Subject: Hand for our lease pool

We run a chain of limb-fitting clinics and lease electric hands to people who have lost a hand below the elbow. Leased hands get hard use: they are knocked, leaned on and used to carry shopping. When a hand comes back, our technicians service it and fit it to the next wearer.

We want a muscle-controlled artificial hand, left, adult medium, with a forearm socket. We need 500 a year. Every socket is shaped to one wearer, from a plaster cast that we supply. Nearly all these wearers have a sound right hand.

The hand should pinch with thumb and two fingers, hold a key, point, and carry a bag. Opening or closing should take no more than a second, and the key grip should reach 20 N. Held still, a fingertip must take 32 N against its grip and 44 N sideways, and the thumb tip 40 N. The hand must carry 152 N and take 500 N when the wearer leans on the knuckles. It is worn without a glove, in dusty places too, but not in water.

From wrist face to longest fingertip we allow 210 mm, and 95 mm across the palm without the thumb. Hand and socket together may weigh 1,150 g.

It must fit what we stock: the 50 mm quick-disconnect wrist (three M3 screws on a 26 mm circle on the hand, M44 x 1 on the forearm side), its 12 mm four-way coaxial plug, 7.4 V chargers, and skin electrodes of 27 x 18 x 9.5 mm. Whatever touches skin must pass ISO 10993.

We aim at a factory cost of 4,000 euros for hand and socket. The maker is a small precision engineering shop that assembles by hand. It does not laminate fibre, and its printer takes no soft material.

# The design

## Holding is harder than moving

The brief asks far more of a hand that holds still than of one that moves. The drives should therefore lock by themselves and move quickly, rather than push against the full static load.

The side load of 44 N acts about 81 mm from the middle knuckle: 3.6 N m. Carrying 152 N at the knuckles, on average 94 mm from the wrist face, gives 14.3 N m at the wrist. These two moments size the knuckles and the frame.

## Five motors, and two movements left to the other hand

One motor with a balance bar could close all fingers, but pointing and the key grip would then need clutches. Each finger and the thumb get their own motor.

Thumb swing and wrist rotation could be powered too. That means two more motors, reducers and circuit boards, and the cost aim speaks against them. Nearly every wearer has a sound right hand and sets both with it.

The finger motors lie in the palm. A motor 30 mm long plus gears cannot fit in a finger segment with 31 mm between its pivots.

## A drive folded back on itself

Cords would need a brake or a steady current to hold 32 N. A lead screw M3 x 0.5 with a greased bronze nut has an efficiency of about 34%. Below half, it cannot be driven backwards, so no brake is needed.

With the motor in line behind the screw, each drive grows by 30 mm and the fingertip ends at about 219 mm. That breaks the 210 mm limit. So the motor lies above its screw, and a spur pair of 12 and 41 teeth, 10.6 mm between centres, joins them.

At 7.4 V the motor turns at about 11,000 rpm: 11,000 x 12/41 x 0.5/60 = 27 mm/s. The 18.7 mm of nut travel takes 0.7 s without load. At the 2 A limit the motor gives 12.6 mN m, which becomes about 170 N at the nut. A thrust ball bearing rated 590 N static takes the grip's pull.

## Fingers that curl from one pull

A brass link joins the nut to the first finger segment. A crossed steel link from knuckle to second segment bends the middle joint, so no motor or wire enters a finger.

With the finger straight, the pad moves 136 mm per radian of the knuckle, and the brass link acts 10.6 mm from the pivot. Holding 32 N pulls the link with 32 x 136/10.6 = 410 N, and an estimated 430 N at the worst angle. Its waist of 1 x 2.6 mm then carries 165 MPa. The waist is the chosen weak point: it should yield at about 790 N, and a technician can renew it.

A knock from outside tries to close the finger against a locked screw. The drive pin therefore sits in a curved slot, and the finger can fold 40 degrees and spring back.

First segments are investment-cast stainless steel, because their cheeks are thin and curved all over. Second segments are moulded in glass-filled nylon, in two halves that close round the joint spring. Four fingers share three lengths of each, which saves tools at 500 hands a year. Silicone pads are trapped on flat, barbed tongues.

## Side load in a knuckle 9 mm wide

Two bearings with centres 6 mm apart must take 3.6 N m: 600 N each. A 3 x 7 x 3 ball bearing carries about 120 N. Dry composite bushes of 3 x 4.5 x 3 carry 1,260 N, so they go in. The pivot screw's shoulder enters both cheeks and works in double shear; its M2 thread only keeps it in place.

The index and little knuckles are part of the chassis. The middle and ring knuckles are separate. Each has two dowels 16.4 mm apart, which take about 245 N each from 4 N m.

## A thumb that carries its own motor

A thumb motor in the palm would have to drive through the swing joint. In the thumb, only a flexible lead crosses it. A bought gear motor with an M4 screw pushes the thumb outward from a pivoting nut, and a cast brass fork turns that travel into flexion. Slotted guides take the cross force, so the screw carries only thrust.

The pad moves about 102 mm per radian with the thumb nearly open and 110 mm fully flexed, as for a key; the screw moves about 14.2 mm. At the rated 2.7 N m the key grip is 2.7/0.110 = 25 N. Holding 40 N needs about 285 N nearly open, but 40 x 110/14.2 = 310 N fully flexed. The unit is rated 290 N, so it falls short there. Before release it must give way to one whose screw and thrust bearing hold at least 310 N at rest, which may make the thumb thicker or dearer. The model still has the 290 N unit.

A sprung face cam holds both ends of the 68 degree swing. With 120 N on ramps of 50 degrees at a radius of 5.5 mm, it holds 120 x 1.19 x 0.0055 = 0.8 N m before friction.

## From knuckles to wrist

The chassis is milled from 7075-T6 aluminium, since it holds four motors, screw bores and bearing seats in line. At this volume a casting would still need all those cuts. Two ears rest on seats 15.6 mm long on the rear chassis, each with a screw from above and one from below. With 14 N m on two screws about 10 mm from the seat's edge, each takes 700 N.

Moulded ABS covers close the palm. Chloroprene rubber gives grip and seals the thumb's root.

## One socket for one arm

No tool can be cut for a single arm. The hard shell is printed in PETG with 2.5 mm walls. At 23 mm behind the wrist face, where the metal wrist ring ends, 152 N gives 17.8 N m on a section modulus of about 5,000 mm3: 3.6 MPa across the layers. An inner hard cup supports the liner and separates the arm from the battery.

The liner must be soft, and the printer cannot make it. Silicone is packed round the clinic's plaster cast in a plaster flask. Foam pads press the electrodes toward the skin.

## Current and wires

The battery, through its switch, and the electrodes meet on a small board behind the coaxial plug. Five drives at 2 A would draw 10 A, so the controller limits them to 6 A, which the plug can carry. Each drive board has a six-wire lead; the thumb's has a slack loop and is tied to the swinging bracket.

## Assembly and service

Drives go into the chassis first, then fingers, rear chassis and main board. Thumb bracket, cam and spring are drawn together on their bolt at the bench and go in as one unit. Covers, palm rubber, thumb, its rubber boot and the wrist follow. The hand leaves the socket at the quick-disconnect. Battery and plug come out through the wrist end once two set screws and the coupling are removed.

## Check against the brief

- **Volume, 500 a year:** the processes for the hand suit it; whether the shop can print and pack 500 single sockets a year is to be tested.
- **Length:** met, about 189 of 210 mm. **Palm width:** met, about 85 of 95 mm.
- **Mass:** met by estimate, 1,030 of 1,150 g.
- **Stocked wrist, plug, electrodes and 7.4 V:** met, with three M3 screws on a 26 mm circle, M44 x 1, a 12 mm four-way plug, electrodes of 27 x 18 x 9.5 mm and a 7.4 V pack. The chargers' plug type is still to be asked.
- **One second:** 0.7 s for fingers and 0.8 s for the thumb, unloaded; to be tested under load.
- **Key grip of 20 N:** 25 N calculated; to be tested.
- **32 N and 44 N on a finger:** the brass link takes 430 of 790 N, the thrust bearing 430 of 590 N and each bush 600 of 1,260 N; whole fingers are to be tested.
- **40 N on the thumb tip:** missed when the thumb is fully flexed. The screw's 290 N hold about 37 N there.
- **152 N carried, 500 N leaned on:** to be tested on a complete hand and socket.
- **Grips:** all four are provided for; to be tested with wearers.
- **Dust:** to be tested. The finger joints are open; the gears and the thumb's root are covered.
- **Knocks and service:** a finger pushed shut gives way; other blows, and stripping a returned hand, are to be tested.
- **ISO 10993:** to be tested on the chosen silicone, the electrodes, the steel sleeve nuts, whose flanges face the skin, and all that the other hand touches.
- **Cost:** not costed; to be summed from quotes before release. Hand-set thumb and wrist, and shared finger lengths, serve it.

Weak spots remain. At its rated 1.4 N m a long finger presses with only about 10 N, the price of small, fast motors; the clinics have yet to say whether that is enough. The brass link yields above the thrust bearing's static rating, so the races need a look when a link is renewed; so does the screw's M2.5 end, which has then seen about 230 MPa, more than annealed 304 bears. The waist must shrink to about 0.7 mm, to yield near 550 N and spare both. The joint springs have little fatigue margin, with about 1,370 MPa in the fist; they need a longer coil. The thumb's aim cannot be adjusted: if the tips can miss at the tolerance limits, its stop and cam must become adjustable. Battery endurance is unproven and needs a day's trial.

design.py (build123d, millimetres) builds the pieces and their assembly, and ends with product, the parts list, where each made piece names the folder of its shop programs. Its other words: bodies: what moves as one, the first standing still; joins: how the copies of a body hold; joints: a tree, each at 0 in the pose drawn; stops: copies that meet at the end of a range; loops: pins that close a linkage; couples: gears, screws, belts and cables; followers: pushed along until they touch; springs: their two ends; order: each copy with the way it comes from, and how far; show: about six seconds of the product at work; stands: false if it is held, hung or bolted down; mounted: what a wall, door or bench holds; slings: cloth or cord fast to two bodies; carries: the load of its use; yearly: how many are made in a year; spec: the ratings, loads, sizes and flows of such a product; drives: what moves each axis; tools: tool points with their payload; harnesses: wires and cables with their ends, holds and runs, cut to length. Part 1 of 3:

FILE: design.py
"""Myoelectric left hand, medium size, with five drives, on a below-elbow socket."""

import math
from bisect import bisect
from collections import namedtuple
from functools import cache
from itertools import accumulate

from build123d import *


# Hand frame: x from the wrist face to the fingertips, y toward the little finger, z out of the back.
AXIS_HEIGHT = 55
HAND = Plane((0, 0, AXIS_HEIGHT), x_dir=(-1, 0, 0), z_dir=(0, -1, 0)).location

# ---- Fingers. Each knuckle is fanned and rolled by its splay, so that the tips meet as they close.
Finger = namedtuple("Finger", "x y z splay proximal distal bent")
HIGH, LOW = 8, 4.5  # the arch of the knuckles
FINGERS = {
    "index": Finger(95.5, -32.5, LOW, -4, "short", "medium", 6),
    "middle": Finger(97, -11, HIGH, 0, "long", "long", 0),
    "ring": Finger(95.5, 11, HIGH, 4, "medium", "medium", 0),
    "little": Finger(89, 32.5, LOW, 8, "short", "short", 0),
}
OUTER, INNER = ("index", "little"), ("middle", "ring")
PROXIMAL = {"short": 31, "medium": 35, "long": 39}  # knuckle to middle joint
DISTAL = {"short": 25, "medium": 35, "long": 37.5}  # middle joint to the pad's seam
KNUCKLE_RANGE = (-8, 82)
# Finger frame: origin on the knuckle pivot; pins are given as (x, z).
ANCHOR = (5.5, 5.5)  # cross link on the knuckle
HEEL = (2.5, -6.5)  # cross link on the distal segment, from the middle joint: that joint turns 1.14 times as far on average
CRANK, SLOT_END, SLOT_BOW = (9, -9.5), (16, -6), 0.4  # the drive pin, and how far it slides when the finger is pushed shut
CLEVIS_LENGTH, CLEVIS_T, CLEVIS_BOSS, FUSE_X, FUSE_W, FUSE_R, CLEVIS_PIN_D = 11, 2.6, 8.8, 5.3, 1, 4, 1.99
FACE, RELIEF, LEDGE = -7, -12.2, -5  # chassis face; below the ledge it steps back for the closed finger
KNUCKLE_W, LINK_SLOT, LINK_SLOT_X, LINK_T = 9, 2.5, 0.5, 2
FORK_GAP, JOINT_GAP, SPRING_GAP, THUMB_LUG_GAP = 9.4, 11.1, 6.3, 6
EAR_R, AXLE_HEAD_Y, AXLE_SEAT_D = 5, 7.7, 5.8
AXLE_SHOULDER, AXLE_THREAD_D, AXLE_THREAD = 14, 2, 2.5  # the shoulder lies in both cheeks of its fork
AXLE_D, PIN_D, CRANK_PIN_D = 3, 2, 2.5
RUNNING, PRESS, BONDED, SLIP = 0.03, 0.02, 0.03, 0.02  # play on pivots; interference of pins and wheel, twice H7; play of bonded seats, and on locating dowels
LINK_EYES = (CRANK_PIN_D + RUNNING, PIN_D + RUNNING)
KNUCKLE_BUSH = (4.5, 3)  # ISO 3547 wrapped bush: seat, length
DROOP, TIP_BEND = 5, 24  # of the middle phalanx and of the fingertip
PHALANX_WALL, PHALANX_START, HEEL_PIN_L = 1.6, 5.7, 8
SPIGOT, THUMB_SPIGOT, SPIGOT_L, BARB, BARB_X, PAD_STRETCH = (7.6, 4.8), (13, 7), 11, 0.8, 6, 0.1  # the flat tongue inside a tip pad: width, thickness
COIL_D, COIL_WIRE, COIL_PITCH, COIL_TURNS, COIL_LEG, COIL_SPREAD, COIL_FREE = 7.8, 0.65, 0.67, 8, 8, (8, 1), 145
ARBOR_D, HEEL_BOSS_D = 6.4, 4.4

# ---- Finger drives, along the finger frame's x
MODULE, PINION_TEETH, WHEEL_TEETH, SHIFT, BACKLASH, GEAR_W = 0.4, 12, 41, 0.5, 0.03, 3
SCREW_Z = -11
MOTOR_Z = SCREW_Z + MODULE * (PINION_TEETH + WHEEL_TEETH) / 2
MOTOR_D, MOTOR_L, MOTOR_PILOT, MOTOR_SHAFT, MOTOR_HOLES = 13, 30, 6.5, 2, 10
MOTOR_X, WALL_X, GEAR_X, SHELF_X = -53.5, -55.5, -59, -61
LEAD_D, LEAD, LEAD_TIP, LEAD_THREAD, LEAD_TAIL = 3, 0.5, -22.3, 24.5, -61.4
GUIDE_D, NUT_L, NUT_THREAD, NUT_NOSE, NUT_SLOT = 6, 27, 9, 2.4, CLEVIS_T + 0.2
THRUST, THRUST_X, THRUST_SEAT_D = (8, 3.5, 1), GEAR_X + GEAR_W, 8.2  # F3-8M: outside, height, washer
SEAT_D, SCREW_BUSH_X, SCREW_BUSH_L, BUSH_GROOVE_W, END_PLAY = 7, THRUST_X + THRUST[1], 4.1, 2.1, 0.1
COLLAR_D, COLLAR_X, COLLAR_T = 5, SCREW_BUSH_X + SCREW_BUSH_L + END_PLAY, 1
JOURNAL_D, WHEEL_BORE, WHEEL_SEAT_X, WHEEL_NUT = LEAD_D - RUNNING, 2.5, GEAR_X + 0.8, (2.5, 5, 2)  # ISO 4032: thread, across flats, height
# Two upright dowels graze each drive on its rib's side: one keys the screw's bush, one lies against the nut's flat.
KEY_PINS_X, KEY_PIN_Y, KEY_PIN_L, KEY_FLOOR, NUT_FLAT = (-50.6, -24.3), 3.15, 8, 2.1, (-25.1, -3.5)
RIB_SIDE = dict(zip(FINGERS, (1, -1, 1, -1)))
SHELF = (3.1, 6.6)  # under and over the shelf that carries a drive board
DRIVE_BOARD, DRIVE_BOARD_X, DRIVE_BOARD_HOLES = (-3, 30, 12, 0.8), -58, 7.6  # from, to, width, thickness
CUSHION, CUSHION_X, PAD_CORNER = (8, 6, 0.5), 24, 1

# ---- Palm: rows of x, y0, y1, z0, z1, fullness, widest line
WRIST_D, FLANGE = 50, (1, 3.5)
PALM = [
    (FLANGE[1], -25, 25, -25, 25, 2, 0), (8, -28, 27.5, -25.5, 25.5, 2.2, 0), (16, -33, 31.5, -25, 26, 2.6, 0),
    (26, -37, 35, -24, 26, (3, 3.2), 0), (38, -40, 38, -21.5, 25, (3.3, 4), 0), (54, -41.5, 40.5, -18, 23.5, (3.5, 4.6), 0),
    (70, -42.5, 42, -16, 21.3, (3.5, 5), 0), (79, -42.5, 42.5, -16, 19.3, (3.3, 5), 0), (92, -42.5, 42.5, -16, 15, (3.1, 5), 0),
]
SEAM_Z, SEAM_W, BAND_END, BAND_DRAFT = 5, 0.8, (7.5, 12), 0.6  # cover against pad; the wrist band's end on the palm and on the back
COVER_EDGE = [(80, -46), (81, -12), (73, 46)]
COVER_WALL, PAD_WALL, SHELL_WALL, SHELL_RIM, GAP = 1.5, 1.5, 1.2, -1, 0.15
GROOVES, GROOVE_W, GROOVE_DEPTH = [36.5 + 4.5 * k for k in range(9)], 1.4, 0.6
BUTTON_X, BUTTON_Z, BUTTON_TILT, BUTTON_LEAD_X, BUTTON, BUTTON_PIPS = 58, 22.3, 7, -8.5, (26, 18, 0.7), (7.4, 10)
THUMB_WINDOW, THUMB_WINDOW_Z, PARTITION_X = [(0, -45), (44, -45), (45, -38, 4), (54, -31, 6), (54, -5, 8), (0, -4)], -7.5, 26.8
HOOD_R, HOOD_END_Y, HOOD_SHOULDER = 8.9, 3.5, 2.5  # the gear cover's hood, 0.5 clear of the index wheel's teeth

# ---- Chassis
FLOOR, FLANKS = (-15.6, -7), (4.4, 3.8)  # from a finger's pivot height; the floor's edges in the index and little lanes
RIB_TOP = LOW + SHELF[1]
EARS, EAR_END, EAR_TOP = [(23, -21.3), (23, 20.8)], 19, HIGH + SHELF[1]  # screws down into the rear chassis
TONGUES, PILLAR_FOOT = [(16, y) for _, y in EARS], -0.5  # screws up through it, into the ears' tongues
TENON, TENON_W, TENON_HEAD, POCKET_Y, CORNER = (-14, 1), 20.2, (4.8, 2.6), 6.8, 2.6  # a loose knuckle's tenon: back to, up to
TENON_SCREWS, TENON_PINS = ([(x, -y), (x, y)] for x, y in ((-10.2, 4.4), (-11.5, 8.2)))
TENON_PIN_L, TENON_PIN_SEAT, TENON_PIN_HOLE, TENON_TAP, TENON_RUN_OUT = 6, 3.5, 4.5, 5.3, {"middle": 4, "ring": 1.8}
COVER_SCREW_X, COVER_SCREW_Z, COVER_PIN_X, SHELL_SCREW_X = 64, RIB_TOP - 4.5, (74, 72, 52), (73, 72)
LINK_SCREWS, LINK_FOOT_T = [(51.5, -2), (58, -2)], 3
BASE_D, BASE_END, PILLAR_END, WRIST_CIRCLE, WRIST_ANGLES, WRIST_SCREW_X = 46, BAND_END[0], 28.5, 26, (30, 150, 270), -0.5
MAIN_BOARD_X, MAIN_BOARD_T, MAIN_BOARD_HOLES = 11.5, 1, [(-7, 9), (12, -9)]
MAIN_BOARD_EDGE = [(-6, -20), (9, -20), (16.3, -13), (16.3, 11.8), (19.8, 11.8), (19.8, 19), (-19.8, 19), (-19.8, 11.8), (-16.8, 11.8), (-16.8, -4.3), (-12, -5.5), (-6, -12)]

# ---- Thumb. Swing frame: x along the pivot bolt, z outward; thumb frame: x along the lead screw, from the trunnion.
PIVOT, OPPOSED, SWING_RANGE = (-18, -16), -4, 68  # opposed, the pad faces the tips of the index and middle fingers
TRUNNION, THUMB_ANGLE, THUMB_RANGE = (19.5, 21), 29, (-7, 18)
THUMB_LENGTH, THUMB_TIP_ANGLE, THUMB_SEAM, THUMB_HEEL = 80, 24, 15, (4, -7.5)
WISHBONE_FOOT, TIP_LINK_FOOT, WISHBONE_HEAD = (24.5, 7.5), (22.5, 12.7), (20, -14.5)
HUB, HUB_D, CHEEK_GAP, TRUNNION_D, BOLT_D, BOLT_SEAT_D, PIVOT_SCREW_WAY = (13, 28.3), 12, (4.6, 9.5), 8, 5, 7, 8.2
STEP_X = HUB[0] - 0.1  # where the thumb's boss ends and the chassis' tongues butt
SHOE, PRONG_END, PRONG_Z, PRONG_GAP, OPEN_TRAVEL = (7.4, 5), -6.5, 6.5, HUB_D + 0.3, 1.75  # the trunnion's ends and the frame's guides on them
STOP_R, CAM_T, CAM_TRACK, CAM_GUIDE, CAM_GUIDE_D = 7.5, 2.8, (9, 15.6, 0.9), (-8.3, -14), 3  # the cam's raised track: inside, outside, height
ROLLER_D, ROLLER_L, ROLLER_END, RAMP_R, RAMP_ANGLE, RAMP_CREST = 2.5, 5, 7.9, 5.5, 50, 1  # at radius RAMP_R a ramp starts at that angle and rounds over to the track
CAM_LIFT = (ROLLER_D / 2 + RAMP_CREST) * (1 - math.cos(math.radians(RAMP_ANGLE)))
CAM_X, CHASSIS_LINK_X, BOLT_HEAD_X, CAM_SPRING = HUB[1] + 0.2, (43, 48), HUB[0] - 2, (8.6, 1.6, 3.25, 13.7)  # outside, wire, coils, free
ROLLER_X, STOP_SEAT, STOP_OUT = CAM_X + CAM_LIFT - ROLLER_D / 2, 6, 2
MAGNET, MAGNET_AT = (4, 4), (16, 2.3, -4.5)  # 5 mT along the reed switch with the thumb aside, 0.2 with it opposed
THUMB_FLANGE, THUMB_MOTOR_L, THUMB_BLOCK, THUMB_W, THUMB_LEAD_D, THUMB_LEAD = (11, 16), 45, (67, 73), 16.6, 4, 0.7
THUMB_LUG_Y, THUMB_SLOT, THUMB_SLOT_Z = 4.4, (-5.6, 1.8), -5.6  # the wishbone's lug stands off centre, clear of the hood over the index wheel
THUMB_NOTCH, THUMB_FLOOR, THUMB_WALL = (4.4, -2.3), -6.8, 1.5
THUMB_SCREWS = [(70, 10.1, 6), (49, 10.8, 4)]  # of the shells: x, y of the head, length
# Limbs: rows of x, z, tilt, half height, y0, y1, fullness
THUMB = [(33, 0.9, 0, 13.4, -11.5, 11.5, 2.2), (48, 0.4, 0, 13.3, -11.3, 11.3, 2.3), (62, -0.5, 0, 12.4, -10.8, 10.8, 2.6), (70, -0.6, 0, 10.2, -10.4, 10.4, 2.7), (77, -0.5, 0, 7.6, -10.1, 10.1, 2.9)]
THUMB_SHELL, THUMB_SCOOP, CUFF, CUFF_GROOVE, CUFF_STRETCH = (35, 74.5), (67, 7), (38.5, 41), 0.6, 0.2  # the scoop behind the end joint: start, width
GAITER = [
    (34, -13, -90, 18, -10, 13, 2.5), (32, -4, -90, 26, -13.5, 22, 2.6), (32.5, 3, -90, 27, -16, 21, 2.6), (31.5, 11, -84, 26, -15.5, 17.5, 2.6), (31.5, 20.5, -73, 23.5, -14.5, 15.5, 2.6),
    (37, 29, -59, 20, -14, 14, 2.6), (45.5, 35, -43, 17, -13.5, 13.5, 2.6), (51.7, 39.5, -31, 15.3, -13.1, 13.1, 2.3), (55, 41.5, -THUMB_ANGLE, 14.6, -12.6, 12.6, 2.2),
]
GAITER_WALL, GAITER_FOLD, GAITER_FOLDS = 1.3, 1.4, 7
GAITER_PLEAT = 3.8  # the folds on the palm's side, which pay out 16 as the thumb swings aside
# The gaiter's flange lies in a rebate of the palm pad and the wrist band: its plan, its side view, and how far it stands out.
GAITER_FLANGE = [(0, -50), (52, -50), (62.4, -34, 10), (62.4, 11, 24), (14, 11, 12), (0, -4)]
GAITER_FLANGE_SIDE, GAITER_PROUD = [(0, -30), (80, -30), (34, SEAM_Z - SEAM_W, 20), (0, SEAM_Z - SEAM_W)], 0.5

# ---- Wrist and socket
COLLAR, RING_END, RING_D, COUPLING_D, COUPLING_END, WRIST_SPIGOT_D, COAX_D, COAX_END = (-1.8, -3), -23, 47.5, 44, -18.5, 39, 12, (-20.5, 5)
COUPLING_SEAT_D, COUPLING_THREAD_END, COAX_SEAT_D = 42.9, -12, COAX_D + 0.1  # the coupling screws in by M44 x 1
SPLINES, SPLINE_W, SPLINE_L, SPLINE_ROOT, LOCK_SCREW, LOCK_X, LOCK_ANGLES = 24, 3.1, 4.4, 20.3, (3, 5), -16.2, (225, 315)  # two set screws on the palm's side key its splines, with 36 N each as the wrist turns
SOCKET_BOARD_D, SOCKET_BOARD_T, SOCKET_BOARD_X, SOCKET_BOARD_HOLES = 34, 1.6, COAX_END[0] - 6.5, [(-11.5, 6), (11.5, 6)]
SOCKET = [
    (-263, -86, 42, -49, 49, 2.3, 0), (-192, -74, 47, -50, 50, 2.3, 0), (-168, -55, 52.5, -49, 49, 2.2, 0),
    (-140, -43, 54.5, -46, 46, 2.1, 0), (-110, -36, 51, -42, 42, 2, 0), (-80, -30, 44.5, -37, 37, 2, 0), (-50, -26.5, 37, -31.5, 31.5, 2, 0),
    (-23, -25.5, 28.5, -27, 27, 2, 0), (COLLAR[1], -25.5, 25.5, -25.5, 25.5, 2, 0),
]
SOCKET_DOME, SOCKET_WALL, LINER_GAP, LINER_WALL = 47, 2.5, 0.2, 2.8
# Trim lines as circles (x, y, r) that the line wraps: the opening for the upper arm, and the window for the elbow's point.
ARM_OPENING = {"outer": [(-135, -120, 0), (-147, -51, 11), (-169, -74, 30), (-212, -37, -24), (-262, -46, 18), (-290, -30, 0), (-290, -120, 0)],
               "inner": [(-138, -120, 0), (-149, -53, 10), (-167, -78, 30), (-212, -37, -28), (-262, -48, 15), (-290, -35, 0), (-290, -120, 0)]}
ELBOW_WINDOW = {"outer": [(-176, 90, 0), (-290, 90, 0), (-290, 30, 0), (-211, 1, 24.5), (-240, 26, 61)],
                "inner": [(-182, 90, 0), (-290, 90, 0), (-290, 37, 0), (-211, 1, 18), (-240, 26, 54.5)]}
SOCKET_SCREWS = [((-167, 20, 0), (0, 0, 1)), ((-167, 20, 0), (0, 0, -1)), ((-154, 0, -8), (0, 1, 0)), ((-165, -16, 0), (0, 0, 1)), ((-165, -16, 0), (0, 0, -1))]
LINER = SOCKET[:3] + [(-140, -40, 54.5, -44, 44, 2.1, 0), (-112, -29, 43, -34, 34, 2, 0), (-78, -26, 39, -31, 31, 2, 0)]  # its end follows the limb
LINER_DOME, ELECTRODE_AT, ELECTRODE_SLOPE = 25, (-110, 7, 25.5), 17
CUP_WALL, CUP_START, CUP_WINDOW, CUP_HOLE = 2, -120, (-135, -88, 12.5), 8  # the hard cup round the liner; its windows' ends and half width; the hole to push the liner out
ELECTRODE_RIM, ELECTRODE_LUG, ELECTRODE_PAD, ELECTRODE_PAD_X, ELECTRODE_SEAT = 2, (6, 7.5), (20, 12, 3), 1.5, 11.7
HUMP_AT, HUMP_LEAN, HUMP_SLOPE, SWITCH_BEZEL = (-126, -41, -12), 17, 2, (-13.5, 16, -8.3, 8.3, 4.8)
HUMP = [(-40, -20, 20, -30, -1, 2.6, -18), (-18, -24, 24, -30, 1, 3, -18), (14, -23, 23, -32, 1, 3, -19), (32, -19, 19, -32, -5, 2.5, -21), (60, -14, 14, -32, -17, 2.2, -24)]
SWITCH, BATTERY, ELECTRODE = (21, 13, 7), (42, 30, 20), (27, 18, 9.5)
BATTERY_AT, BATTERY_SLOPE, BED_DEPTH, BATTERY_PAD = (-50, 28, 0), 16, 1, (40, 18, 2)


# ---------------------------------------------------------------- sketches and features
def wrap(*circles):
    """The outline that runs anticlockwise round circles (u, v, r): r = 0 is a corner, a negative r a hollow."""
    def spot(c, a):
        return (c[0] + c[2] * math.cos(a), c[1] + c[2] * math.sin(a))

    pairs = list(zip(circles, circles[1:] + circles[:1]))
    normals = [math.atan2(b[1] - a[1], b[0] - a[0]) - math.acos((a[2] - b[2]) / math.dist(a[:2], b[:2])) for a, b in pairs]
    edges = []
    for k, (a, b) in enumerate(pairs):
        start, end, way = normals[k - 1], normals[k], math.copysign(1, a[2])
        if a[2]:
            edges.append(Edge.make_three_point_arc(spot(a, start), spot(a, start + way * (way * (end - start) % math.tau) / 2), spot(a, end)))
        edges.append(Edge.make_line(spot(a, end), spot(b, end)))
    return Face(Wire(edges))


def outline(*corners):
    """An anticlockwise polygon of corners (u, v) or (u, v, fillet)."""
    circles = []
    for before, corner, after in zip(corners[-1:] + corners[:-1], corners, corners[1:] + corners[:1]):
        here = Vector(corner[:2])
        if len(corner) == 2:
            circles.append((here.X, here.Y, 0))
            continue
        a, b = (Vector(before[:2]) - here).normalized(), (Vector(after[:2]) - here).normalized()
        centre = here + (a + b) * (corner[2] / a.cross(b).length)
        circles.append((centre.X, centre.Y, math.copysign(corner[2], b.cross(a).Z)))
    return wrap(*circles)


def box(u0, u1, v0, v1, *radius):
    return outline((u0, v0, *radius), (u1, v0, *radius), (u1, v1, *radius), (u0, v1, *radius))


def disc(d, u=0, v=0):
    return Face(Wire.make_circle(d / 2, Plane((u, v, 0))))


def along_x(sketch, start, end, mode=Mode.ADD, at=Location(), taper=0):
    """Extrudes a (y, z) sketch."""
    extrude(at * (Plane.YZ.offset(start) * sketch), abs(end - start), Plane(at).x_dir * math.copysign(1, end - start), taper=taper, mode=mode)


def along_y(sketch, start, end, mode=Mode.ADD, at=Location(), taper=0):
    """Extrudes an (x, z) sketch."""
    extrude(at * (Plane.XZ.offset(-start) * sketch), abs(end - start), Plane(at).y_dir * math.copysign(1, end - start), taper=taper, mode=mode)


def along_z(sketch, start, end, mode=Mode.ADD, at=Location(), taper=0):
    """Extrudes an (x, y) sketch."""
    extrude(at * (Plane.XY.offset(start) * sketch), abs(end - start), Plane(at).z_dir * math.copysign(1, end - start), taper=taper, mode=mode)


def across(sketch, width, mode=Mode.ADD, at=Location()):
    along_y(sketch, -width / 2, width / 2, mode, at)


def turned(*corners, mode=Mode.ADD, at=Location()):
    """Revolves an anticlockwise (r, z) outline about z."""
    revolve(at * (Plane.XZ * outline(*corners)), Axis(at.position, Plane(at).z_dir), mode=mode)


def facing(origin, way):
    return Plane(origin, z_dir=way).location


def drill(at, d, depth, sink=0):
    """A drilled hole down the z of its place, with its point and a 90 degree countersink."""
    mouth = [(d / 2, (d - sink) / 2), (sink / 2, 0)] if sink else [(d / 2, 0)]
    turned((0, -depth - 0.3 * d), (d / 2, -depth), *mouth, (0, 0), mode=CUT, at=at)


def post(at, d, height, draft=1.0, mode=Mode.ADD):
    """A moulded boss or cored hole that widens up the z of its place."""
    turned((0, 0), (d / 2, 0), (d / 2 + height * math.tan(math.radians(draft)), height), (0, height), mode=mode, at=at)


def polar(r, degrees, centre=(0, 0)):
    return (centre[0] + r * math.cos(math.radians(degrees)), centre[1] + r * math.sin(math.radians(degrees)))


def teeth(count, shift):
    """An involute spur gear's outline, 20 degrees, with a tooth on +x."""
    pitch, angle = MODULE * count / 2, math.radians(20)
    base, tip, root = pitch * math.cos(angle), pitch + MODULE * (1 + shift), pitch - MODULE * (1.25 - shift)

    def half(r):
        a = math.acos(min(base / r, 1))
        return math.degrees((MODULE * (math.pi / 2 + 2 * shift * math.tan(angle)) - BACKLASH) / (2 * pitch) + math.tan(angle) - angle - math.tan(a) + a)

    radii, edges = (root, (root + tip) / 2, tip), []
    for k in range(count):
        up, down = ([polar(r, 360 * k / count + side * half(r)) for r in radii] for side in (-1, 1))
        edges += [Edge.make_three_point_arc(*up), Edge.make_line(up[2], down[2]), Edge.make_three_point_arc(*down[::-1]), Edge.make_line(down[0], polar(root, 360 * (k + 1) / count - half(root)))]
    return Face(Wire(edges))


CUT, KEEP = Mode.SUBTRACT, Mode.INTERSECT
TO_X, TO_Y = Rot(0, 90, 0), Rot(-90, 0, 0)  # lay a round piece's z along x or y
FLIP = Rot(180, 0, 0)


# ---------------------------------------------------------------- sculpted bodies
def section(x, y0, y1, z0, z1, above, below, mid, slope):
    """The outline across x, widest at mid. above, below: 2 an ellipse, 6 nearly square; slope is the draft."""
    y, half, edges = (y0 + y1) / 2, (y1 - y0) / 2, []
    for high, power in ((z1 - mid, above), (z0 - mid, below)):
        lean = min(slope * abs(high), 0.6 * half)
        turns = [k * math.pi / 400 for k in range(401)]
        rise = [abs(math.sin(t)) ** (2 / power) if 0 < k < 400 else 0 for k, t in enumerate(turns)]
        fine = [(x, y + (half - lean * r) * math.copysign(abs(math.cos(t)) ** (2 / power), math.cos(t)), mid + high * r) for t, r in zip(turns, rise)]
        run = [0, *accumulate(map(math.dist, fine, fine[1:]))]
        spots = [(bisect(run, s := run[-1] * k / 12) - 1, s) for k in range(1, 12)]
        points = [Vector(fine[0]), *(Vector(fine[i]) + (Vector(fine[i + 1]) - Vector(fine[i])) * ((s - run[i]) / (run[i + 1] - run[i])) for i, s in spots), Vector(fine[-1])]
        ways = [Vector(0, -lean, way * high).normalized() * (run[-1] / 12) for way in (1, -1)]
        edges.append(Edge.make_spline(points, ways, parameters=list(range(13)), scale=False))
    return Wire(edges)


def even(rows, count):
    """Rows at even steps, on curves that pass through the given ones and never overshoot them."""
    steps = [math.hypot(b[0] - a[0], b[1] - a[1]) for a, b in zip(rows, rows[1:])]
    rates = [[(v - u) / h for u, v in zip(a, b)] for a, b, h in zip(rows, rows[1:], steps)]
    slopes = [rates[0], *([2 * p * q / (p + q) if p * q > 0 else 0 for p, q in zip(a, b)] for a, b in zip(rates, rates[1:])), rates[-1]]
    out = []
    for i in range(count):
        s, k = i * sum(steps) / (count - 1), 0
        while k < len(steps) - 1 and s > steps[k]:
            s, k = s - steps[k], k + 1
        t, h = s / steps[k], steps[k]
        out.append([(1 + 2 * t) * (1 - t) ** 2 * a + t * (1 - t) ** 2 * h * p + t * t * (3 - 2 * t) * b + t * t * (t - 1) * h * q for a, b, p, q in zip(rows[k], rows[k + 1], slopes[k], slopes[k + 1])])
    return out


def domed(row, depth):
    x, y0, y1, z0, z1, *rest, mid = row
    y = (y0 + y1) / 2
    return [(x + depth * (1 - math.sqrt(1 - f * f)), y + (y0 - y) * f, y + (y1 - y) * f, mid + (z0 - mid) * f, mid + (z1 - mid) * f, *rest, mid) for f in (0.12, 0.2, 0.3, 0.4, 0.5, 0.6, 0.7, 0.8, 0.87, 0.93, 0.97, 0.99, 1)]


def body(rows, wall=0.0, start=0, end=0, draft=0.0, count=20):
    """A smooth solid along x; start and end are the depths of domes. With a wall: the room inside, which runs past open ends."""
    rows = [(*r[:5], *(r[5] if isinstance(r[5], tuple) else (r[5], r[5])), r[6]) for r in rows]
    near = [(rows[max(k - 1, 0)], rows[min(k + 1, len(rows) - 1)]) for k in range(len(rows))]
    rows = [(r[0], *(r[i] + wall * math.hypot(1, (b[i] - a[i]) / (b[0] - a[0])) * (1 if i % 2 else -1) for i in range(1, 5)), *r[5:]) for r, (a, b) in zip(rows, near)]
    for way, depth in ((1, start), (-1, end)):
        first, *rest = rows[::way]
        first = (first[0] + way * (wall if depth else -0.2 * wall), *first[1:])
        rows = ((domed(first, way * (depth - wall)) if depth else [first]) + rest)[::way]
    return Solid.make_loft([section(*r, math.tan(math.radians(draft))) for r in even(rows, count)])


def limb(rows, wall=0.0, mid=-0.5, draft=1.5, count=14, folds=0):
    """A smooth solid along a bent line in the x-z plane, widest at y = mid; folds are rings round it, which fade inside the bend."""
    sections = []
    for k, (x, z, tilt, half, y0, y1, full) in enumerate(even(rows, count)):
        fold, pleat = (depth * math.sin(math.pi * folds * k / (count - 1)) ** 2 for depth in (GAITER_FOLD, GAITER_PLEAT))
        inset = wall - fold
        past = 0.2 * wall * ((k == count - 1) - (k == 0))
        sections.append(Pos(x, 0, z) * Rot(0, tilt, 0) * TO_Y * section(past, inset - half, half - wall + fold / 5, y0 + wall - pleat, y1 - inset, full, full, mid, math.tan(math.radians(draft))))
    return Solid.make_loft(sections)


@cache
def palm(wall=0.0):
    return body(PALM, wall, draft=1.5)


@cache
def thenar(wall=0.0):
    return SWING * limb(GAITER, wall, mid=1, draft=0, count=4 * GAITER_FOLDS + 1, folds=GAITER_FOLDS)


@cache
def forearm(wall=0.0):
    return body(SOCKET, wall, start=SOCKET_DOME, count=30)


# ---------------------------------------------------------------- places
def lane(name):
    """A finger's frame without its roll: the drive boards lie level."""
    f = FINGERS[name]
    return Pos(f.x, f.y, f.z) * Rot(0, 0, f.splay)


def knuckle(name):
    return lane(name) * Rot(-FINGERS[name].splay, 0, 0)


def plan(name, x, y, *radius):
    """A point of a finger's lane in the hand's (x, y)."""
    p = (lane(name) * Pos(x, y)).position
    return (p.X, p.Y, *radius)


def between(a, b, x, aside=0, *radius):
    """The point at x on the line midway between two lanes."""
    return (x, sum(f.y + (x - f.x) * math.tan(math.radians(f.splay)) for f in (FINGERS[a], FINGERS[b])) / 2 + aside, *radius)


def pin(point):
    return Pos(point[0], 0, point[1])


def flat(place):
    return (place.position.X, place.position.Z)


def aimed(start, end):
    """The place of a link that runs from one (x, z) to another."""
    return pin(start) * Rot(0, -math.degrees(math.atan2(end[1] - start[1], end[0] - start[0])), 0)


def cross_link_length(size):
    return math.dist(ANCHOR, (PROXIMAL[size] + HEEL[0], HEEL[1]))


Pose = namedtuple("Pose", "base board motor screw nut clevis proximal link distal")


def posed(name):
    """Where the links of a finger stand when its knuckle is bent."""
    f, base = FINGERS[name], HAND * knuckle(name)
    bent = Rot(0, f.bent, 0)
    joint, crank = flat(bent * Pos(PROXIMAL[f.proximal], 0, 0)), flat(bent * pin(CRANK))
    reach, span = math.hypot(*HEEL), math.dist(joint, ANCHOR)
    turn = math.degrees(math.atan2(ANCHOR[1] - joint[1], ANCHOR[0] - joint[0]) + math.acos((reach**2 + span**2 - cross_link_length(f.proximal) ** 2) / (2 * reach * span)))
    nut = (crank[0] - math.sqrt(CLEVIS_LENGTH**2 - (crank[1] - SCREW_Z) ** 2), SCREW_Z)
    return Pose(base, HAND * lane(name) * Pos(DRIVE_BOARD_X, 0, SHELF[1]), base * Pos(0, 0, MOTOR_Z) * TO_X, base * Pos(0, 0, SCREW_Z) * TO_X, base * pin(nut), base * aimed(nut, crank),
                base * bent, base * aimed(ANCHOR, polar(reach, turn, joint)), base * pin(joint) * Rot(0, math.degrees(math.atan2(HEEL[1], HEEL[0])) - turn, 0))


RIBS = (("index", "middle"), ("ring", "little"))
COVER_SCREWS = [between(*rib, COVER_SCREW_X) for rib in RIBS]
COVER_PINS = [between(*rib, x) for rib, x in zip(RIBS + RIBS[1:], COVER_PIN_X)]
SHELL_SCREWS = [between(*rib, x) for rib, x in zip(RIBS, SHELL_SCREW_X)]
BUTTON_PLACE = Pos(BUTTON_X, 0, BUTTON_Z) * Rot(0, BUTTON_TILT, 0)
MAIN_BOARD = Plane.YZ.offset(MAIN_BOARD_X).location
SOCKET_BOARD = Plane((SOCKET_BOARD_X, 0, 0), (0, 0, 1), (-1, 0, 0)).location
VIBRATOR, VIBRATOR_PLACE = (7, 2), Pos(20, EARS[1][1] - 3.4, 3.6) * Rot(90, 0, 0)
SWING = Pos(0, *PIVOT) * Rot(180 + OPPOSED, 0, 0)
FLEX = pin(TRUNNION) * Rot(0, -THUMB_ANGLE, 0)
THUMB_TIP = FLEX * Pos(THUMB_LENGTH, 0, 0) * Rot(0, THUMB_TIP_ANGLE, 0)
WISHBONE = (WISHBONE_FOOT, flat(FLEX * pin(WISHBONE_HEAD)))
TIP_LINK = (TIP_LINK_FOOT, flat(THUMB_TIP * pin(THUMB_HEEL)))
HUMP_PLACE = Pos(HUMP_AT) * Rot(90 + HUMP_LEAN, 0, 0) * Rot(0, HUMP_SLOPE, 0)
BATTERY_BED = Pos(BATTERY_AT) * Rot(0, 0, -BATTERY_SLOPE) * Rot(90, 0, 0)
BATTERY_PLACE = BATTERY_BED * Pos(0, 0, BATTERY_PAD[2] - BED_DEPTH)
ELECTRODE_PLACES = [Pos(*ELECTRODE_AT[:2]) * Rot(turn, 0, 0) * Pos(0, 0, ELECTRODE_AT[2]) * Rot(0, ELECTRODE_SLOPE, 0) for turn in (0, 180)]


@cache
def socket_screw_places():
    """On the outer socket's skin, z outward."""
    hits = [max(forearm().find_intersection_points(Axis(start, way)), key=lambda hit: hit[0].dot(Vector(way))) for start, way in SOCKET_SCREWS]
    return [facing(point - normal * 0.3, normal) for point, normal in hits]


# ---------------------------------------------------------------- fingers
@cache
def crest():
    """The ridge of a knuckle: it runs back over the chassis and fades in the back cover."""
    return body([(x, -5, 5, -16, top, (full, 8), 4) for x, top, full in ((-32, 12.2, 2.6), (-16, 12.6, 2.6), (-7, 12.3, 2.6), (1, 11.2, 2.8), (10, 8.6, 3.4))], count=10)


@cache
def knuckle_body():
    """The fork that carries two bushes and the cross link."""
    with BuildPart() as fork:
        across(wrap((FACE, LEDGE, 0), (0, 0, EAR_R), (ANCHOR[0] - 2, ANCHOR[1] - 0.5, 5.4), (-3, 14, 0), (FACE, 14, 0)), KNUCKLE_W)
        add(crest(), mode=KEEP)
        across(box(LINK_SLOT_X, 12, -8, 14), LINK_SLOT, CUT)
        across(disc(KNUCKLE_BUSH[0]), 20, CUT)
        across(disc(CRANK_PIN_D - PRESS, *ANCHOR), 20, CUT)
    return fork.part


def tenon_pocket(name):
    """Open to the front; toward the little finger it runs out in the next lane."""
    back, half = TENON[0] - 0.2, TENON_W / 2 + 0.2
    far = half + TENON_RUN_OUT[name]
    return outline((back, -half, CORNER), (FACE + 2, -half), (FACE + 2, far), (back, far, CORNER))


def make_knuckle():
    """Two dowels in its tenon take the finger's side load, 4 N m, with 245 N each; a key reaches both screws beside the drive nut."""
    with BuildPart() as part:
        add(knuckle_body())
        along_z(box(TENON[0], FACE, -TENON_W / 2, TENON_W / 2, CORNER), LEDGE, TENON[1])
        across(disc(2.7, FACE - 0.9, TENON[1] + 0.9), TENON_W + 2, CUT)  # relieves the corner at the chassis' edge
        for spot in TENON_SCREWS:
            along_z(disc(2.7, *spot), LEDGE, TENON[1], CUT)
            along_z(disc(TENON_HEAD[0], *spot), LEDGE, LEDGE + TENON_HEAD[1], CUT)
        for spot in TENON_PINS:
            along_z(disc(PIN_D + SLIP, *spot), LEDGE, TENON[1], CUT)
    return part.part


def proximal_gap(length):
    """What lies between the cheeks of a proximal segment, under and beside its bridge."""
    with BuildPart() as gap:
        side = outline((-9, -30), (length + 9, -30), (length + 9, 12), (length - 5.6, 12), (length - 5.6, 5.3), (16, 5.3), (13.5, 6), (13.5, 12), (-9, 12))
        across(side, FORK_GAP)
        across(outline((length - 11, -30), (length + 9, -30), (length + 9, 12), (length - 5.6, 12), (length - 5.6, 3.5), (length - 11, 3.5)), JOINT_GAP)
    return gap.part


def drive_slot():
    with BuildSketch(mode=Mode.PRIVATE) as slot:
        with BuildLine():
            SagittaArc(CRANK, SLOT_END, -SLOT_BOW)
        SlotArc(slot.pending_edges[0], CRANK_PIN_D + 0.2)
    return slot.sketch.face()


@cache
def proximal_casting(size):
    length = PROXIMAL[size]
    rows = [(x, -w, w, -17, top, (3, 4), -1) for x, w, top in ((-7, 9, 7.4), (2, 8.8, 7.6), (length - 14, 6.8, 7.6), (length - 4, 8.1, 7.4), (length + 7, 8, 7.2))]
    with BuildPart() as part:
        across(wrap((0, 0, EAR_R), (3.8, -7, -2), (*CRANK, 3.2), (16.5, -7, 3.4), (length - 7.5, -8, -3), (length, 0, EAR_R), (length - 4.1, 6.5, -1.5), (length - 5.6, 10, 0), (18, 10, 0), (6.6, 10.2, -6)), 22)
        add(body(rows, count=12), mode=KEEP)
        add(proximal_gap(length), mode=CUT)
        across(drive_slot(), 22, CUT)
        along_y(disc(AXLE_SEAT_D), -12, -AXLE_HEAD_Y, CUT)
    return part.part


def axle_seat(x, head):
    """For a shoulder screw through a fork: reamed in line through one cheek and into the other, which is tapped beyond."""
    along_y(disc(AXLE_D, x), -12, AXLE_SHOULDER - head, CUT)
    along_y(disc(AXLE_THREAD_D, x), 0, 12, CUT)


def proximal(size):
    with BuildPart() as part:
        add(proximal_casting(size))
        axle_seat(0, AXLE_HEAD_Y)
        across(disc(AXLE_D - PRESS, PROXIMAL[size]), 22, CUT)
    return part.part


def make_proximal_short():
    return proximal("short")


def make_proximal_medium():
    return proximal("medium")


def make_proximal_long():
    return proximal("long")


def link_eyes(length):
    for x, d in zip((0, length), LINK_EYES):
        along_z(disc(d, x), 0, 5, CUT)


def cross_link(size):
    """Cranked to pass under the return spring, so cut from hard strip."""
    length = cross_link_length(size)
    with BuildPart() as part:
        along_z(wrap((0, 0, 2.5), (6.4, -10.2, -8), (length - 6, -1.9, 2), (length, 0, 2.4), (length - 6.3, 4.5, -5)), 0, LINK_T)
        link_eyes(length)
    return part.part


def make_cross_link_short():
    return cross_link("short")


def make_cross_link_medium():
    return cross_link("medium")


def make_cross_link_long():
    return cross_link("long")


Phalanx = namedtuple("Phalanx", "rows seam heel lug screws boss link gap spigot")


def phalanx(size):
    """The sizes of a distal segment, or of the thumb's tip."""
    if size == "thumb":
        rows = [(3, -2, 0, 8.4, -8.4, 8.4, 2.6), (9, -1.8, 0, 8.6, -8.7, 8.7, 2.5), (THUMB_SEAM, -1, 0, 7.8, -8.5, 8.5, 2.4)]
        return Phalanx(rows, Pos(THUMB_SEAM, 0, -1), THUMB_HEEL, FORK_GAP / 2 - 0.2, [(10.4, -1.6)], 6.8, TIP_LINK_T, THUMB_LUG_GAP, THUMB_SPIGOT)
    end, fall = DISTAL[size], -math.tan(math.radians(DROOP))
    rows = [(3, -0.8, 0, 6.8, -6.4, 6.4, 2.8), (11, -1, DROOP, 7.4, -7, 7, 2.6), (end - 6, fall * (end - 6), DROOP + 5, 6.8, -6.5, 6.5, 2.4), (end, fall * end - 1.2, TIP_BEND, 6.2, -6.1, 6.1, 2.4)]
    screws = [(x, fall * x - 0.8) for x in (10.2, (end + 5.6) / 2, end - 4.6)]
    return Phalanx(rows, pin(rows[-1]) * Rot(0, TIP_BEND, 0), HEEL, JOINT_GAP / 2 - 0.2, screws, 5.7, LINK_T, SPRING_GAP, SPIGOT)


@cache
def spigot(width, thickness, less=0.0):
    """The flat, barbed tongue that keys a tip pad against rolling and traps it; less makes the pad's pocket."""
    neck, head = thickness / 2 - less, thickness / 2 + BARB - less
    side = [(-0.5, -neck), (BARB_X, -neck), (BARB_X, -head), (BARB_X + 1, -head), (SPIGOT_L, 0.6 - neck)]
    with BuildPart() as tongue:
        along_y(outline(*side, *((x, -z) for x, z in side[::-1])), 0, width / 2 - less, taper=1)
        fillet([edge for edge in tongue.edges().group_by(Axis.Y)[-1] if edge.center().X > 0], 0.6)
        mirror(about=Plane.XZ)
    return tongue.part


def spring_gap(size):
    half = phalanx(size).gap / 2
    with BuildPart() as gap:
        along_z(outline((-30, -1), (PHALANX_START + 0.9, -1), (PHALANX_START + 0.8, half), (-30, half)), -40, 40)
    return gap.part


def phalanx_room(size, wall):
    p = phalanx(size)
    with BuildPart() as room:
        add(limb(p.rows, wall))
        along_z(outline((0, -2), (60, -2), (60, 12), (PHALANX_START + wall + 0.3, 12), (PHALANX_START + wall, p.gap / 2), (0, p.gap / 2)), -20, 20, KEEP)
        along_z(outline((-wall + 0.1, -3), (9, -3), (9, 12), (-wall - 0.4, 12)), -20, 20, CUT, p.seam)
    return room.part


@cache
def phalanx_half(size):
    """The half on +y: a shell with the joint's lug, the spring's arbor, screw bosses and half the pad's hollow tongue."""
    p = phalanx(size)
    depth, hollow = (side / 2 - PHALANX_WALL for side in p.spigot)
    with BuildPart() as room:
        add(phalanx_room(size, PHALANX_WALL))
        for screw in p.screws:
            post(pin(screw) * TO_Y * Pos(0, 0, -2), p.boss, 14, mode=CUT)
    with BuildPart() as half:
        add(limb(p.rows))
        along_z(outline((PHALANX_START - 0.1, 0), (60, 0), (60, 12), (PHALANX_START + 0.2, 12)), -20, 20, KEEP)
        along_z(outline((-0.02, -1), (9, -1), (9, 12), (-0.25, 12)), -20, 20, CUT, p.seam)
        along_y(wrap((0, 0, EAR_R - 0.2), (*p.heel, 2.9), (7.4, -3.6, 1.5), (7.4, 2.4, 1.5)), p.gap / 2, p.lug)
        add(p.seam * spigot(*p.spigot))
        along_y(box(-10, 70, -30, 30), -10, 0, CUT)
        add(spring_gap(size), mode=CUT)
        add(room.part, mode=CUT)
        along_y(box(0, SPIGOT_L - 2, -hollow, hollow, 0.5), 0, depth, CUT, p.seam, taper=1)
        along_y(disc(ARBOR_D), 0, p.gap / 2)
        along_y(disc(HEEL_BOSS_D, *p.heel), p.link / 2 + 0.25, p.gap / 2)
        along_y(disc(AXLE_D + 0.15), -1, 12, CUT)
        along_y(disc(PIN_D - PRESS, *p.heel), -1, HEEL_PIN_L / 2, CUT)
        along_y(disc(1.2, *p.heel), -1, 12, CUT)
    return half.part


PHALANX_HEAD_Y = 2  # where the heads of the small screws bear


def distal_body(size):
    with BuildPart() as part:
        add(phalanx_half(size))
        for screw in phalanx(size).screws:
            along_y(disc(1.35, *screw), 0, 4.8, CUT)
    return part.part


def distal_lid(size):
    with BuildPart() as part:
        add(phalanx_half(size))
        for screw in phalanx(size).screws:
            along_y(disc(1.9, *screw), 0, 4, CUT)
            post(pin(screw) * TO_Y * Pos(0, 0, PHALANX_HEAD_Y), 3.4, 9, mode=CUT)
        mirror(about=Plane.XZ, mode=Mode.REPLACE)
    return part.part


def make_distal_body_short():
    return distal_body("short")


def make_distal_body_medium():
    return distal_body("medium")


def make_distal_body_long():
    return distal_body("long")


def make_distal_body_thumb():
    return distal_body("thumb")


def make_distal_lid_short():
    return distal_lid("short")


def make_distal_lid_medium():
    return distal_lid("medium")


def make_distal_lid_long():
    return distal_lid("long")


def make_distal_lid_thumb():
    return distal_lid("thumb")


def tip_pad(rows, dome, tongue):
    """Flattened on its gripping side."""
    with BuildPart() as part:
        add(body(rows, end=dome, count=14))
        add(spigot(*tongue, PAD_STRETCH), mode=CUT)
    return part.part


def make_finger_pad():
    return tip_pad([(0, -6, 6, -6.2, 6.1, 2.4, 0), (6, -6, 6, -6.3, 5.8, (2.4, 3.5), 0), (16, -5.8, 5.8, -5.7, 5.2, (2.4, 3.5), 0)], 5.5, SPIGOT)


def make_thumb_pad():
    with BuildPart() as part:
        add(tip_pad([(0, -8.4, 8.4, -7.8, 7.7, 2.4, 0), (5, -9, 9, -7, 7.4, (2.4, 4.5), 0), (17, -9, 9, -6, 7, (2.4, 4.5), 0)], 7.5, THUMB_SPIGOT))
        along_z(box(2, 20, -5.5, 5.5, 3), 6.5, 10, CUT)  # the nail
    return part.part


COIL_ANGLE = 360 * COIL_TURNS - sum(COIL_SPREAD)
COIL = Edge.make_helix(COIL_PITCH, COIL_PITCH * COIL_ANGLE / 360, COIL_D / 2, center=(0, 0, -COIL_PITCH * COIL_ANGLE / 720))
COIL_TIPS = (COIL @ 0 + polar(COIL_LEG, -90), COIL @ 1 + polar(COIL_LEG, COIL_ANGLE + 90))


def make_return_spring():
    """Music wire wound about z; both legs press toward the back of the finger: 21 N mm fully open, which bears twice the longest finger's weight; 37 N mm in the fist."""
    with BuildPart() as part:
        with BuildLine():
            Line(COIL_TIPS[0], COIL @ 0)
            add(COIL)
            Line(COIL @ 1, COIL_TIPS[1])
        with BuildSketch(Plane(COIL_TIPS[0], z_dir=(0, 1, 0))):
            Circle(COIL_WIRE / 2)
        sweep()
    return part.part


def make_clevis_link():
    """The weak link: its smooth waist of 2.6 mm2 has 65 MPa in a grip and 170 at the rated 32 N; it yields at 790 N, which is 60 N at the fingertip."""
    with BuildPart() as part:
        along_z(wrap((0, 0, 2.2), (CLEVIS_LENGTH, 0, 2.4)), -CLEVIS_T / 2, CLEVIS_T / 2)
        for side in (-1, 1):
            along_z(disc(2 * FUSE_R, FUSE_X, side * (FUSE_R + FUSE_W / 2)), -5, 5, CUT)
        along_z(disc(4.4, CLEVIS_LENGTH), -CLEVIS_BOSS / 2, CLEVIS_BOSS / 2)
        along_z(disc(PIN_D + RUNNING), -5, 5, CUT)
        along_z(disc(CRANK_PIN_D - PRESS, CLEVIS_LENGTH), -5, 5, CUT)
    return part.part


CLEVIS_PIN = [(0, -2.7), (CLEVIS_PIN_D / 2, -2.7), (CLEVIS_PIN_D / 2, 2.3), (PIN_D / 2 - 0.1, 2.7), (0, 2.7)]


def make_clevis_pin():
    """Tapered at one end: it enters from one side only. It is 0.02 tight in the nut, and the link's eye runs on it with 0.04 of play."""
    with BuildPart() as part:
        turned(*CLEVIS_PIN)
    return part.part


# ---------------------------------------------------------------- finger drives
NUT_R, NUT_BORE, NUT_SLOT_END = GUIDE_D / 2 - RUNNING, 3.1, -3
NUT = [(NUT_R - 0.3, -NUT_L), (NUT_R, 0.3 - NUT_L), (NUT_R, NUT_NOSE - 0.5), (NUT_R - 0.5, NUT_NOSE)]


def make_drive_nut():
    """Along z, with the origin on the clevis pin. The flat's rear end is the open stop, where the encoder's count starts."""
    with BuildPart() as part:
        turned((LEAD_D / 2, -NUT_L), *NUT, (NUT_BORE / 2, NUT_NOSE), (NUT_BORE / 2, NUT_THREAD - NUT_L), (LEAD_D / 2, NUT_THREAD - NUT_L))
        across(box(-4, 4, NUT_SLOT_END, 4), NUT_SLOT, CUT)
        across(disc(CLEVIS_PIN_D - PRESS), 8, CUT)
        along_x(box(KEY_FLOOR, GUIDE_D, *NUT_FLAT, PIN_D / 2), -4, 4, CUT)
    return part.part


WHEEL_THREAD_END = GEAR_X + 0.3


def make_lead_screw():
    """z is the finger frame's x. The wheel's seat is knurled. Its nut, set with thread locker, passes the pull of the grip into the thrust bearing; the collar takes a push into the bush."""
    r, tail, seat, journal = LEAD_D / 2, WHEEL_BORE / 2, (WHEEL_BORE + PRESS) / 2, JOURNAL_D / 2
    with BuildPart() as part:
        turned((0, LEAD_TAIL), (tail - 0.3, LEAD_TAIL), (tail, LEAD_TAIL + 0.3), (tail, WHEEL_SEAT_X), (seat, WHEEL_SEAT_X), (seat, THRUST_X), (journal, THRUST_X), (journal, COLLAR_X),
               (COLLAR_D / 2, COLLAR_X), (COLLAR_D / 2, COLLAR_X + COLLAR_T), (r, COLLAR_X + COLLAR_T), (r, LEAD_TIP - 0.4), (r - 0.4, LEAD_TIP), (0, LEAD_TIP))
    return part.part


BUSH_R, BUSH_GROOVE_Z = (SEAT_D + PRESS) / 2, KEY_PINS_X[0] - SCREW_BUSH_X - BUSH_GROOVE_W / 2
SCREW_BUSH = [(BUSH_R, 0), (BUSH_R, SCREW_BUSH_L - 0.3), (BUSH_R - 0.15, SCREW_BUSH_L)]

def make_screw_bush():
    """Carries the lead screw; a dowel in its groove keeps it in the chassis."""
    with BuildPart() as part:
        turned((LEAD_D / 2, 0), *SCREW_BUSH, (LEAD_D / 2, SCREW_BUSH_L))
        along_z(disc(SEAT_D + 1) - disc(2 * KEY_FLOOR), BUSH_GROOVE_Z, BUSH_GROOVE_Z + BUSH_GROOVE_W, CUT)
    return part.part


def gear(count, shift, bore):
    with BuildPart() as part:
        along_z(teeth(count, shift), 0, GEAR_W)
        Hole(bore / 2)
    return part.part


def make_pinion():
    return gear(PINION_TEETH, SHIFT, MOTOR_SHAFT)


def make_gear_wheel():
    return gear(WHEEL_TEETH, -SHIFT, WHEEL_BORE)


def motor_case(length, bore, screw, pilot):
    """The front face is z = 0; the encoder is the cap at the far end."""
    r = MOTOR_D / 2
    with BuildPart() as part:
        turned((0, 0), (r - 0.3, 0), (r, 0.3), (r, length - 4), (r - 0.2, length - 4), (r - 0.2, length), (0, length))
        if pilot:
            along_z(disc(MOTOR_PILOT - 0.04), -1, 0)
        along_z(disc(bore), -1, 10, CUT)
        for side in (-1, 1):
            along_z(disc(screw, 0, side * MOTOR_HOLES / 2), 0, 4, CUT)
    return part.part


def make_finger_motor():
    return motor_case(MOTOR_L, MOTOR_SHAFT + RUNNING, 1.6, pilot=True)


def make_finger_motor_shaft():
    """Its flat keys the retaining compound in the pinion."""
    with BuildPart() as part:
        along_z(disc(MOTOR_SHAFT - BONDED), GEAR_X - MOTOR_X, 9.95)
        along_z(box(0.8, 2, -1, 1), GEAR_X - MOTOR_X, GEAR_X - MOTOR_X + GEAR_W, CUT)
    return part.part


def make_drive_board():
    start, end, width, thickness = DRIVE_BOARD
    with BuildPart() as part:
        along_z(box(start, end, -width / 2, width / 2, 1), 0, thickness)
        with GridLocations(0, DRIVE_BOARD_HOLES, 1, 2):
            Hole(0.9)
    return part.part


def soft_pad(length, width, thickness):
    with BuildPart() as part:
        along_z(box(-length / 2, length / 2, -width / 2, width / 2, PAD_CORNER), 0, thickness)
    return part.part


def make_board_cushion():
    return soft_pad(*CUSHION)


# ---------------------------------------------------------------- palm
def ahead_of_cover(gap=0.0):
    """The plan of all that lies beyond the covers' front edge."""
    a, b, c = [(x - gap, y) for x, y in COVER_EDGE]
    return Face(Wire([Edge.make_three_point_arc(c, b, a), Edge.make_line(a, (120, a[1])), Edge.make_line((120, a[1]), (120, c[1])), Edge.make_line((120, c[1]), c)]))


def ahead_of_lanes(x):
    """The plan of all that lies beyond x in each finger's lane."""
    return outline(plan("little", x, 16), plan("little", x, -10.6, 2.1), plan("ring", x, 9, 2.1), plan("ring", x, -9, 2.1), plan("middle", x, 9, 2.1), plan("middle", x, -8, 2.1),
                   plan("index", x, 10, 2.1), plan("index", x, -16), (120, -50), (120, 50))


def chassis_plan(left, right, ears=False):
    """One layer of the chassis: left and right are its half widths in the index and little lanes. The rear wall steps from lane to lane."""
    steps = [plan("ring", WALL_X, 9.2, CORNER), plan("ring", WALL_X, -7.4), plan("middle", WALL_X, 8.6, CORNER), plan("middle", WALL_X, -9.1, CORNER)]
    front = [plan("index", -4, -min(left - 1, 4)), (100, 0), plan("little", -4, min(right - 1.2, 3.4))]
    if ears:
        return outline(plan("index", WALL_X, -left), *front, plan("little", WALL_X, right), plan("little", SHELF_X, right, 2), (STEP_X, 25, 2), (STEP_X, 16.3, 2), (EAR_END + 2, 16.3), *steps,
                       (EAR_END + 2, -17), (STEP_X, -17, 2), (STEP_X, -25.5, 2), plan("index", SHELF_X, -left, 2))
    return outline(plan("index", WALL_X, -left), *front, plan("little", WALL_X, right), plan("little", WALL_X, -8.2), *steps, plan("index", WALL_X, 6.7))


def yoke_plan():
    """The top layer: the inner boards' shelf, and the ears, which carry 14 N m when the upturned hand holds its full load."""
    return outline((EAR_END, -25.5, 2), (28, -25.5, 2), plan("index", SHELF_X - 1.5, 6.5, CORNER), plan("index", -47, 6.5), plan("little", -42, -6.5), plan("little", SHELF_X - 1.5, -6.5, 2.1), (27.3, 25, 1),
                   (EAR_END, 25, 2), (EAR_END, 16.3, 2), (26, 12, 3), plan("ring", SHELF_X, 5, CORNER), plan("middle", SHELF_X, -4, CORNER), (26, -15, 3), (EAR_END, -17, 2))


def make_chassis():
    """The bright front wall with the index and little knuckles; behind it, the pockets, guides and bearing seats of four drives."""
    with BuildPart() as wall:
        add(palm())
        for name in FINGERS:
            add(knuckle(name) * (crest() & Solid.make_box(30, KNUCKLE_W, 12, Plane((-25, -KNUCKLE_W / 2, 5)))))
        along_z(ahead_of_cover(), LOW + LEDGE, 30, KEEP)
    with BuildPart() as part:
        along_z(chassis_plan(*FLANKS), LOW + FLOOR[0], LOW + FLOOR[1])
        along_z(chassis_plan(7.2, 7.2), LOW + FLOOR[1], LOW + SHELF[0])
        along_z(chassis_plan(7.2, 7.2, ears=True), LOW + SHELF[0], RIB_TOP)
        along_z(yoke_plan(), RIB_TOP, EAR_TOP)
        # motor pockets, with relieved corners at the motors' faces
        along_z(outline(plan("index", MOTOR_X, -12), plan("index", -15.2, -12), plan("index", -15.6, POCKET_Y, CORNER), plan("index", MOTOR_X, POCKET_Y, 1.7)), LOW + FLOOR[1], 20, CUT)
        along_z(outline(plan("little", MOTOR_X, -POCKET_Y, 1.7), plan("little", -15.6, -POCKET_Y, CORNER), plan("little", -15.6, 12), plan("little", MOTOR_X, 12)), LOW + FLOOR[1], 20, CUT)
        along_z(outline(plan("middle", MOTOR_X, -POCKET_Y, 1.7), plan("middle", -16.2, -POCKET_Y, CORNER), plan("ring", -16.5, POCKET_Y, CORNER), plan("ring", MOTOR_X, POCKET_Y, 1.7),
                        plan("ring", MOTOR_X, -7.2, CORNER), plan("middle", MOTOR_X, 8)), HIGH + FLOOR[1], 20, CUT)
        for name, side in RIB_SIDE.items():
            corner = (MOTOR_X + 1.65, side * 6.2)
            along_z(disc(3.4, *corner), FLOOR[1], 20, CUT, lane(name))
            along_z(disc(4.6, *corner), SHELF[1], 20, CUT, lane(name))
        along_z(outline((30, -17), (78, -17, 3), (76, 15, 3), (30, 12)), -20, HIGH + FLOOR[0], CUT)
        along_z(box(63, 75, -6.6, 3.6, 3), -20, 20, CUT)
        add(wall.part)
        along_z(ahead_of_lanes(FACE), -20, 30, CUT)
        for name in OUTER:
            add(knuckle(name) * knuckle_body())
        along_z(ahead_of_lanes(RELIEF), -20, LOW + LEDGE, CUT)
        along_z(outline(plan("middle", RELIEF + 0.3, -10.3, 2.1), (100, -21.3), (100, 21.8), plan("ring", RELIEF + 0.3, 10.3, 2.1), plan("middle", RELIEF + 0.3, 11)), -20, HIGH + LEDGE, CUT)
        for name in INNER:
            along_z(tenon_pocket(name), -22, TENON[1], CUT, knuckle(name))
            for spot in TENON_SCREWS:
                drill(knuckle(name) * Pos(*spot, TENON[1]) * FLIP, 2.5, TENON_TAP + 0.7)
            for spot in TENON_PINS:
                along_z(disc(PIN_D - PRESS, *spot), TENON[1], TENON[1] + TENON_PIN_HOLE, CUT, knuckle(name))
        for name in FINGERS:
            along_x(disc(GUIDE_D, 0, SCREW_Z), WALL_X - 0.4, FACE, CUT, knuckle(name))
            drill(knuckle(name) * facing((WALL_X, 0, SCREW_Z), (-1, 0, 0)), SEAT_D - 0.2, COLLAR_X + 0.6 - WALL_X)
            along_x(disc(SEAT_D, 0, SCREW_Z), WALL_X - 0.4, COLLAR_X, CUT, knuckle(name))
            along_x(disc(THRUST_SEAT_D, 0, SCREW_Z), WALL_X - 0.4, SCREW_BUSH_X, CUT, knuckle(name))
            for x in KEY_PINS_X:
                along_z(disc(PIN_D - PRESS, x, RIB_SIDE[name] * KEY_PIN_Y), FLOOR[0] - 1, FLOOR[1] + 1, CUT, knuckle(name))
            for d, y in ((MOTOR_PILOT, 0), (1.8, -MOTOR_HOLES / 2), (1.8, MOTOR_HOLES / 2)):
                along_x(disc(d, y, MOTOR_Z), WALL_X - 0.4, MOTOR_X + 0.4, CUT, knuckle(name))
            for side in (-1, 1):
                along_z(disc(1.6, DRIVE_BOARD_X, side * DRIVE_BOARD_HOLES / 2), SHELF[0] - 0.1, SHELF[1] + 0.1, CUT, lane(name))
        for spot in EARS:
            drill(Pos(*spot, EAR_TOP), 3.2, 8, sink=6.8)
        for spot in TONGUES:
            along_z(disc(3, *spot), 0, EAR_TOP, CUT)
        for spot in COVER_SCREWS:
            along_z(disc(2.2, *spot), -20, 20, CUT)
            along_z(disc(4.2, *spot), -20, COVER_SCREW_Z, CUT)
        for spot in COVER_PINS:
            drill(Pos(*spot, RIB_TOP), 2, 3)
        for spot in SHELL_SCREWS:
            drill(Pos(*spot, LOW + FLOOR[0]) * FLIP, 2, 7)
        for spot in LINK_SCREWS:
            along_z(disc(3, *spot), -20, 20, CUT)
    return part.part


def stop_track():
    """The arc that the thumb's stop pin runs in; its ends are the two places of the thumb."""
    with BuildSketch() as track:
        with BuildLine():
            CenterArc(PIVOT, STOP_R, 90 + OPPOSED - 0.6, 1.2 - SWING_RANGE)
        SlotArc(track.pending_edges[0], CRANK_PIN_D + 0.2)
    return track.sketch.face()
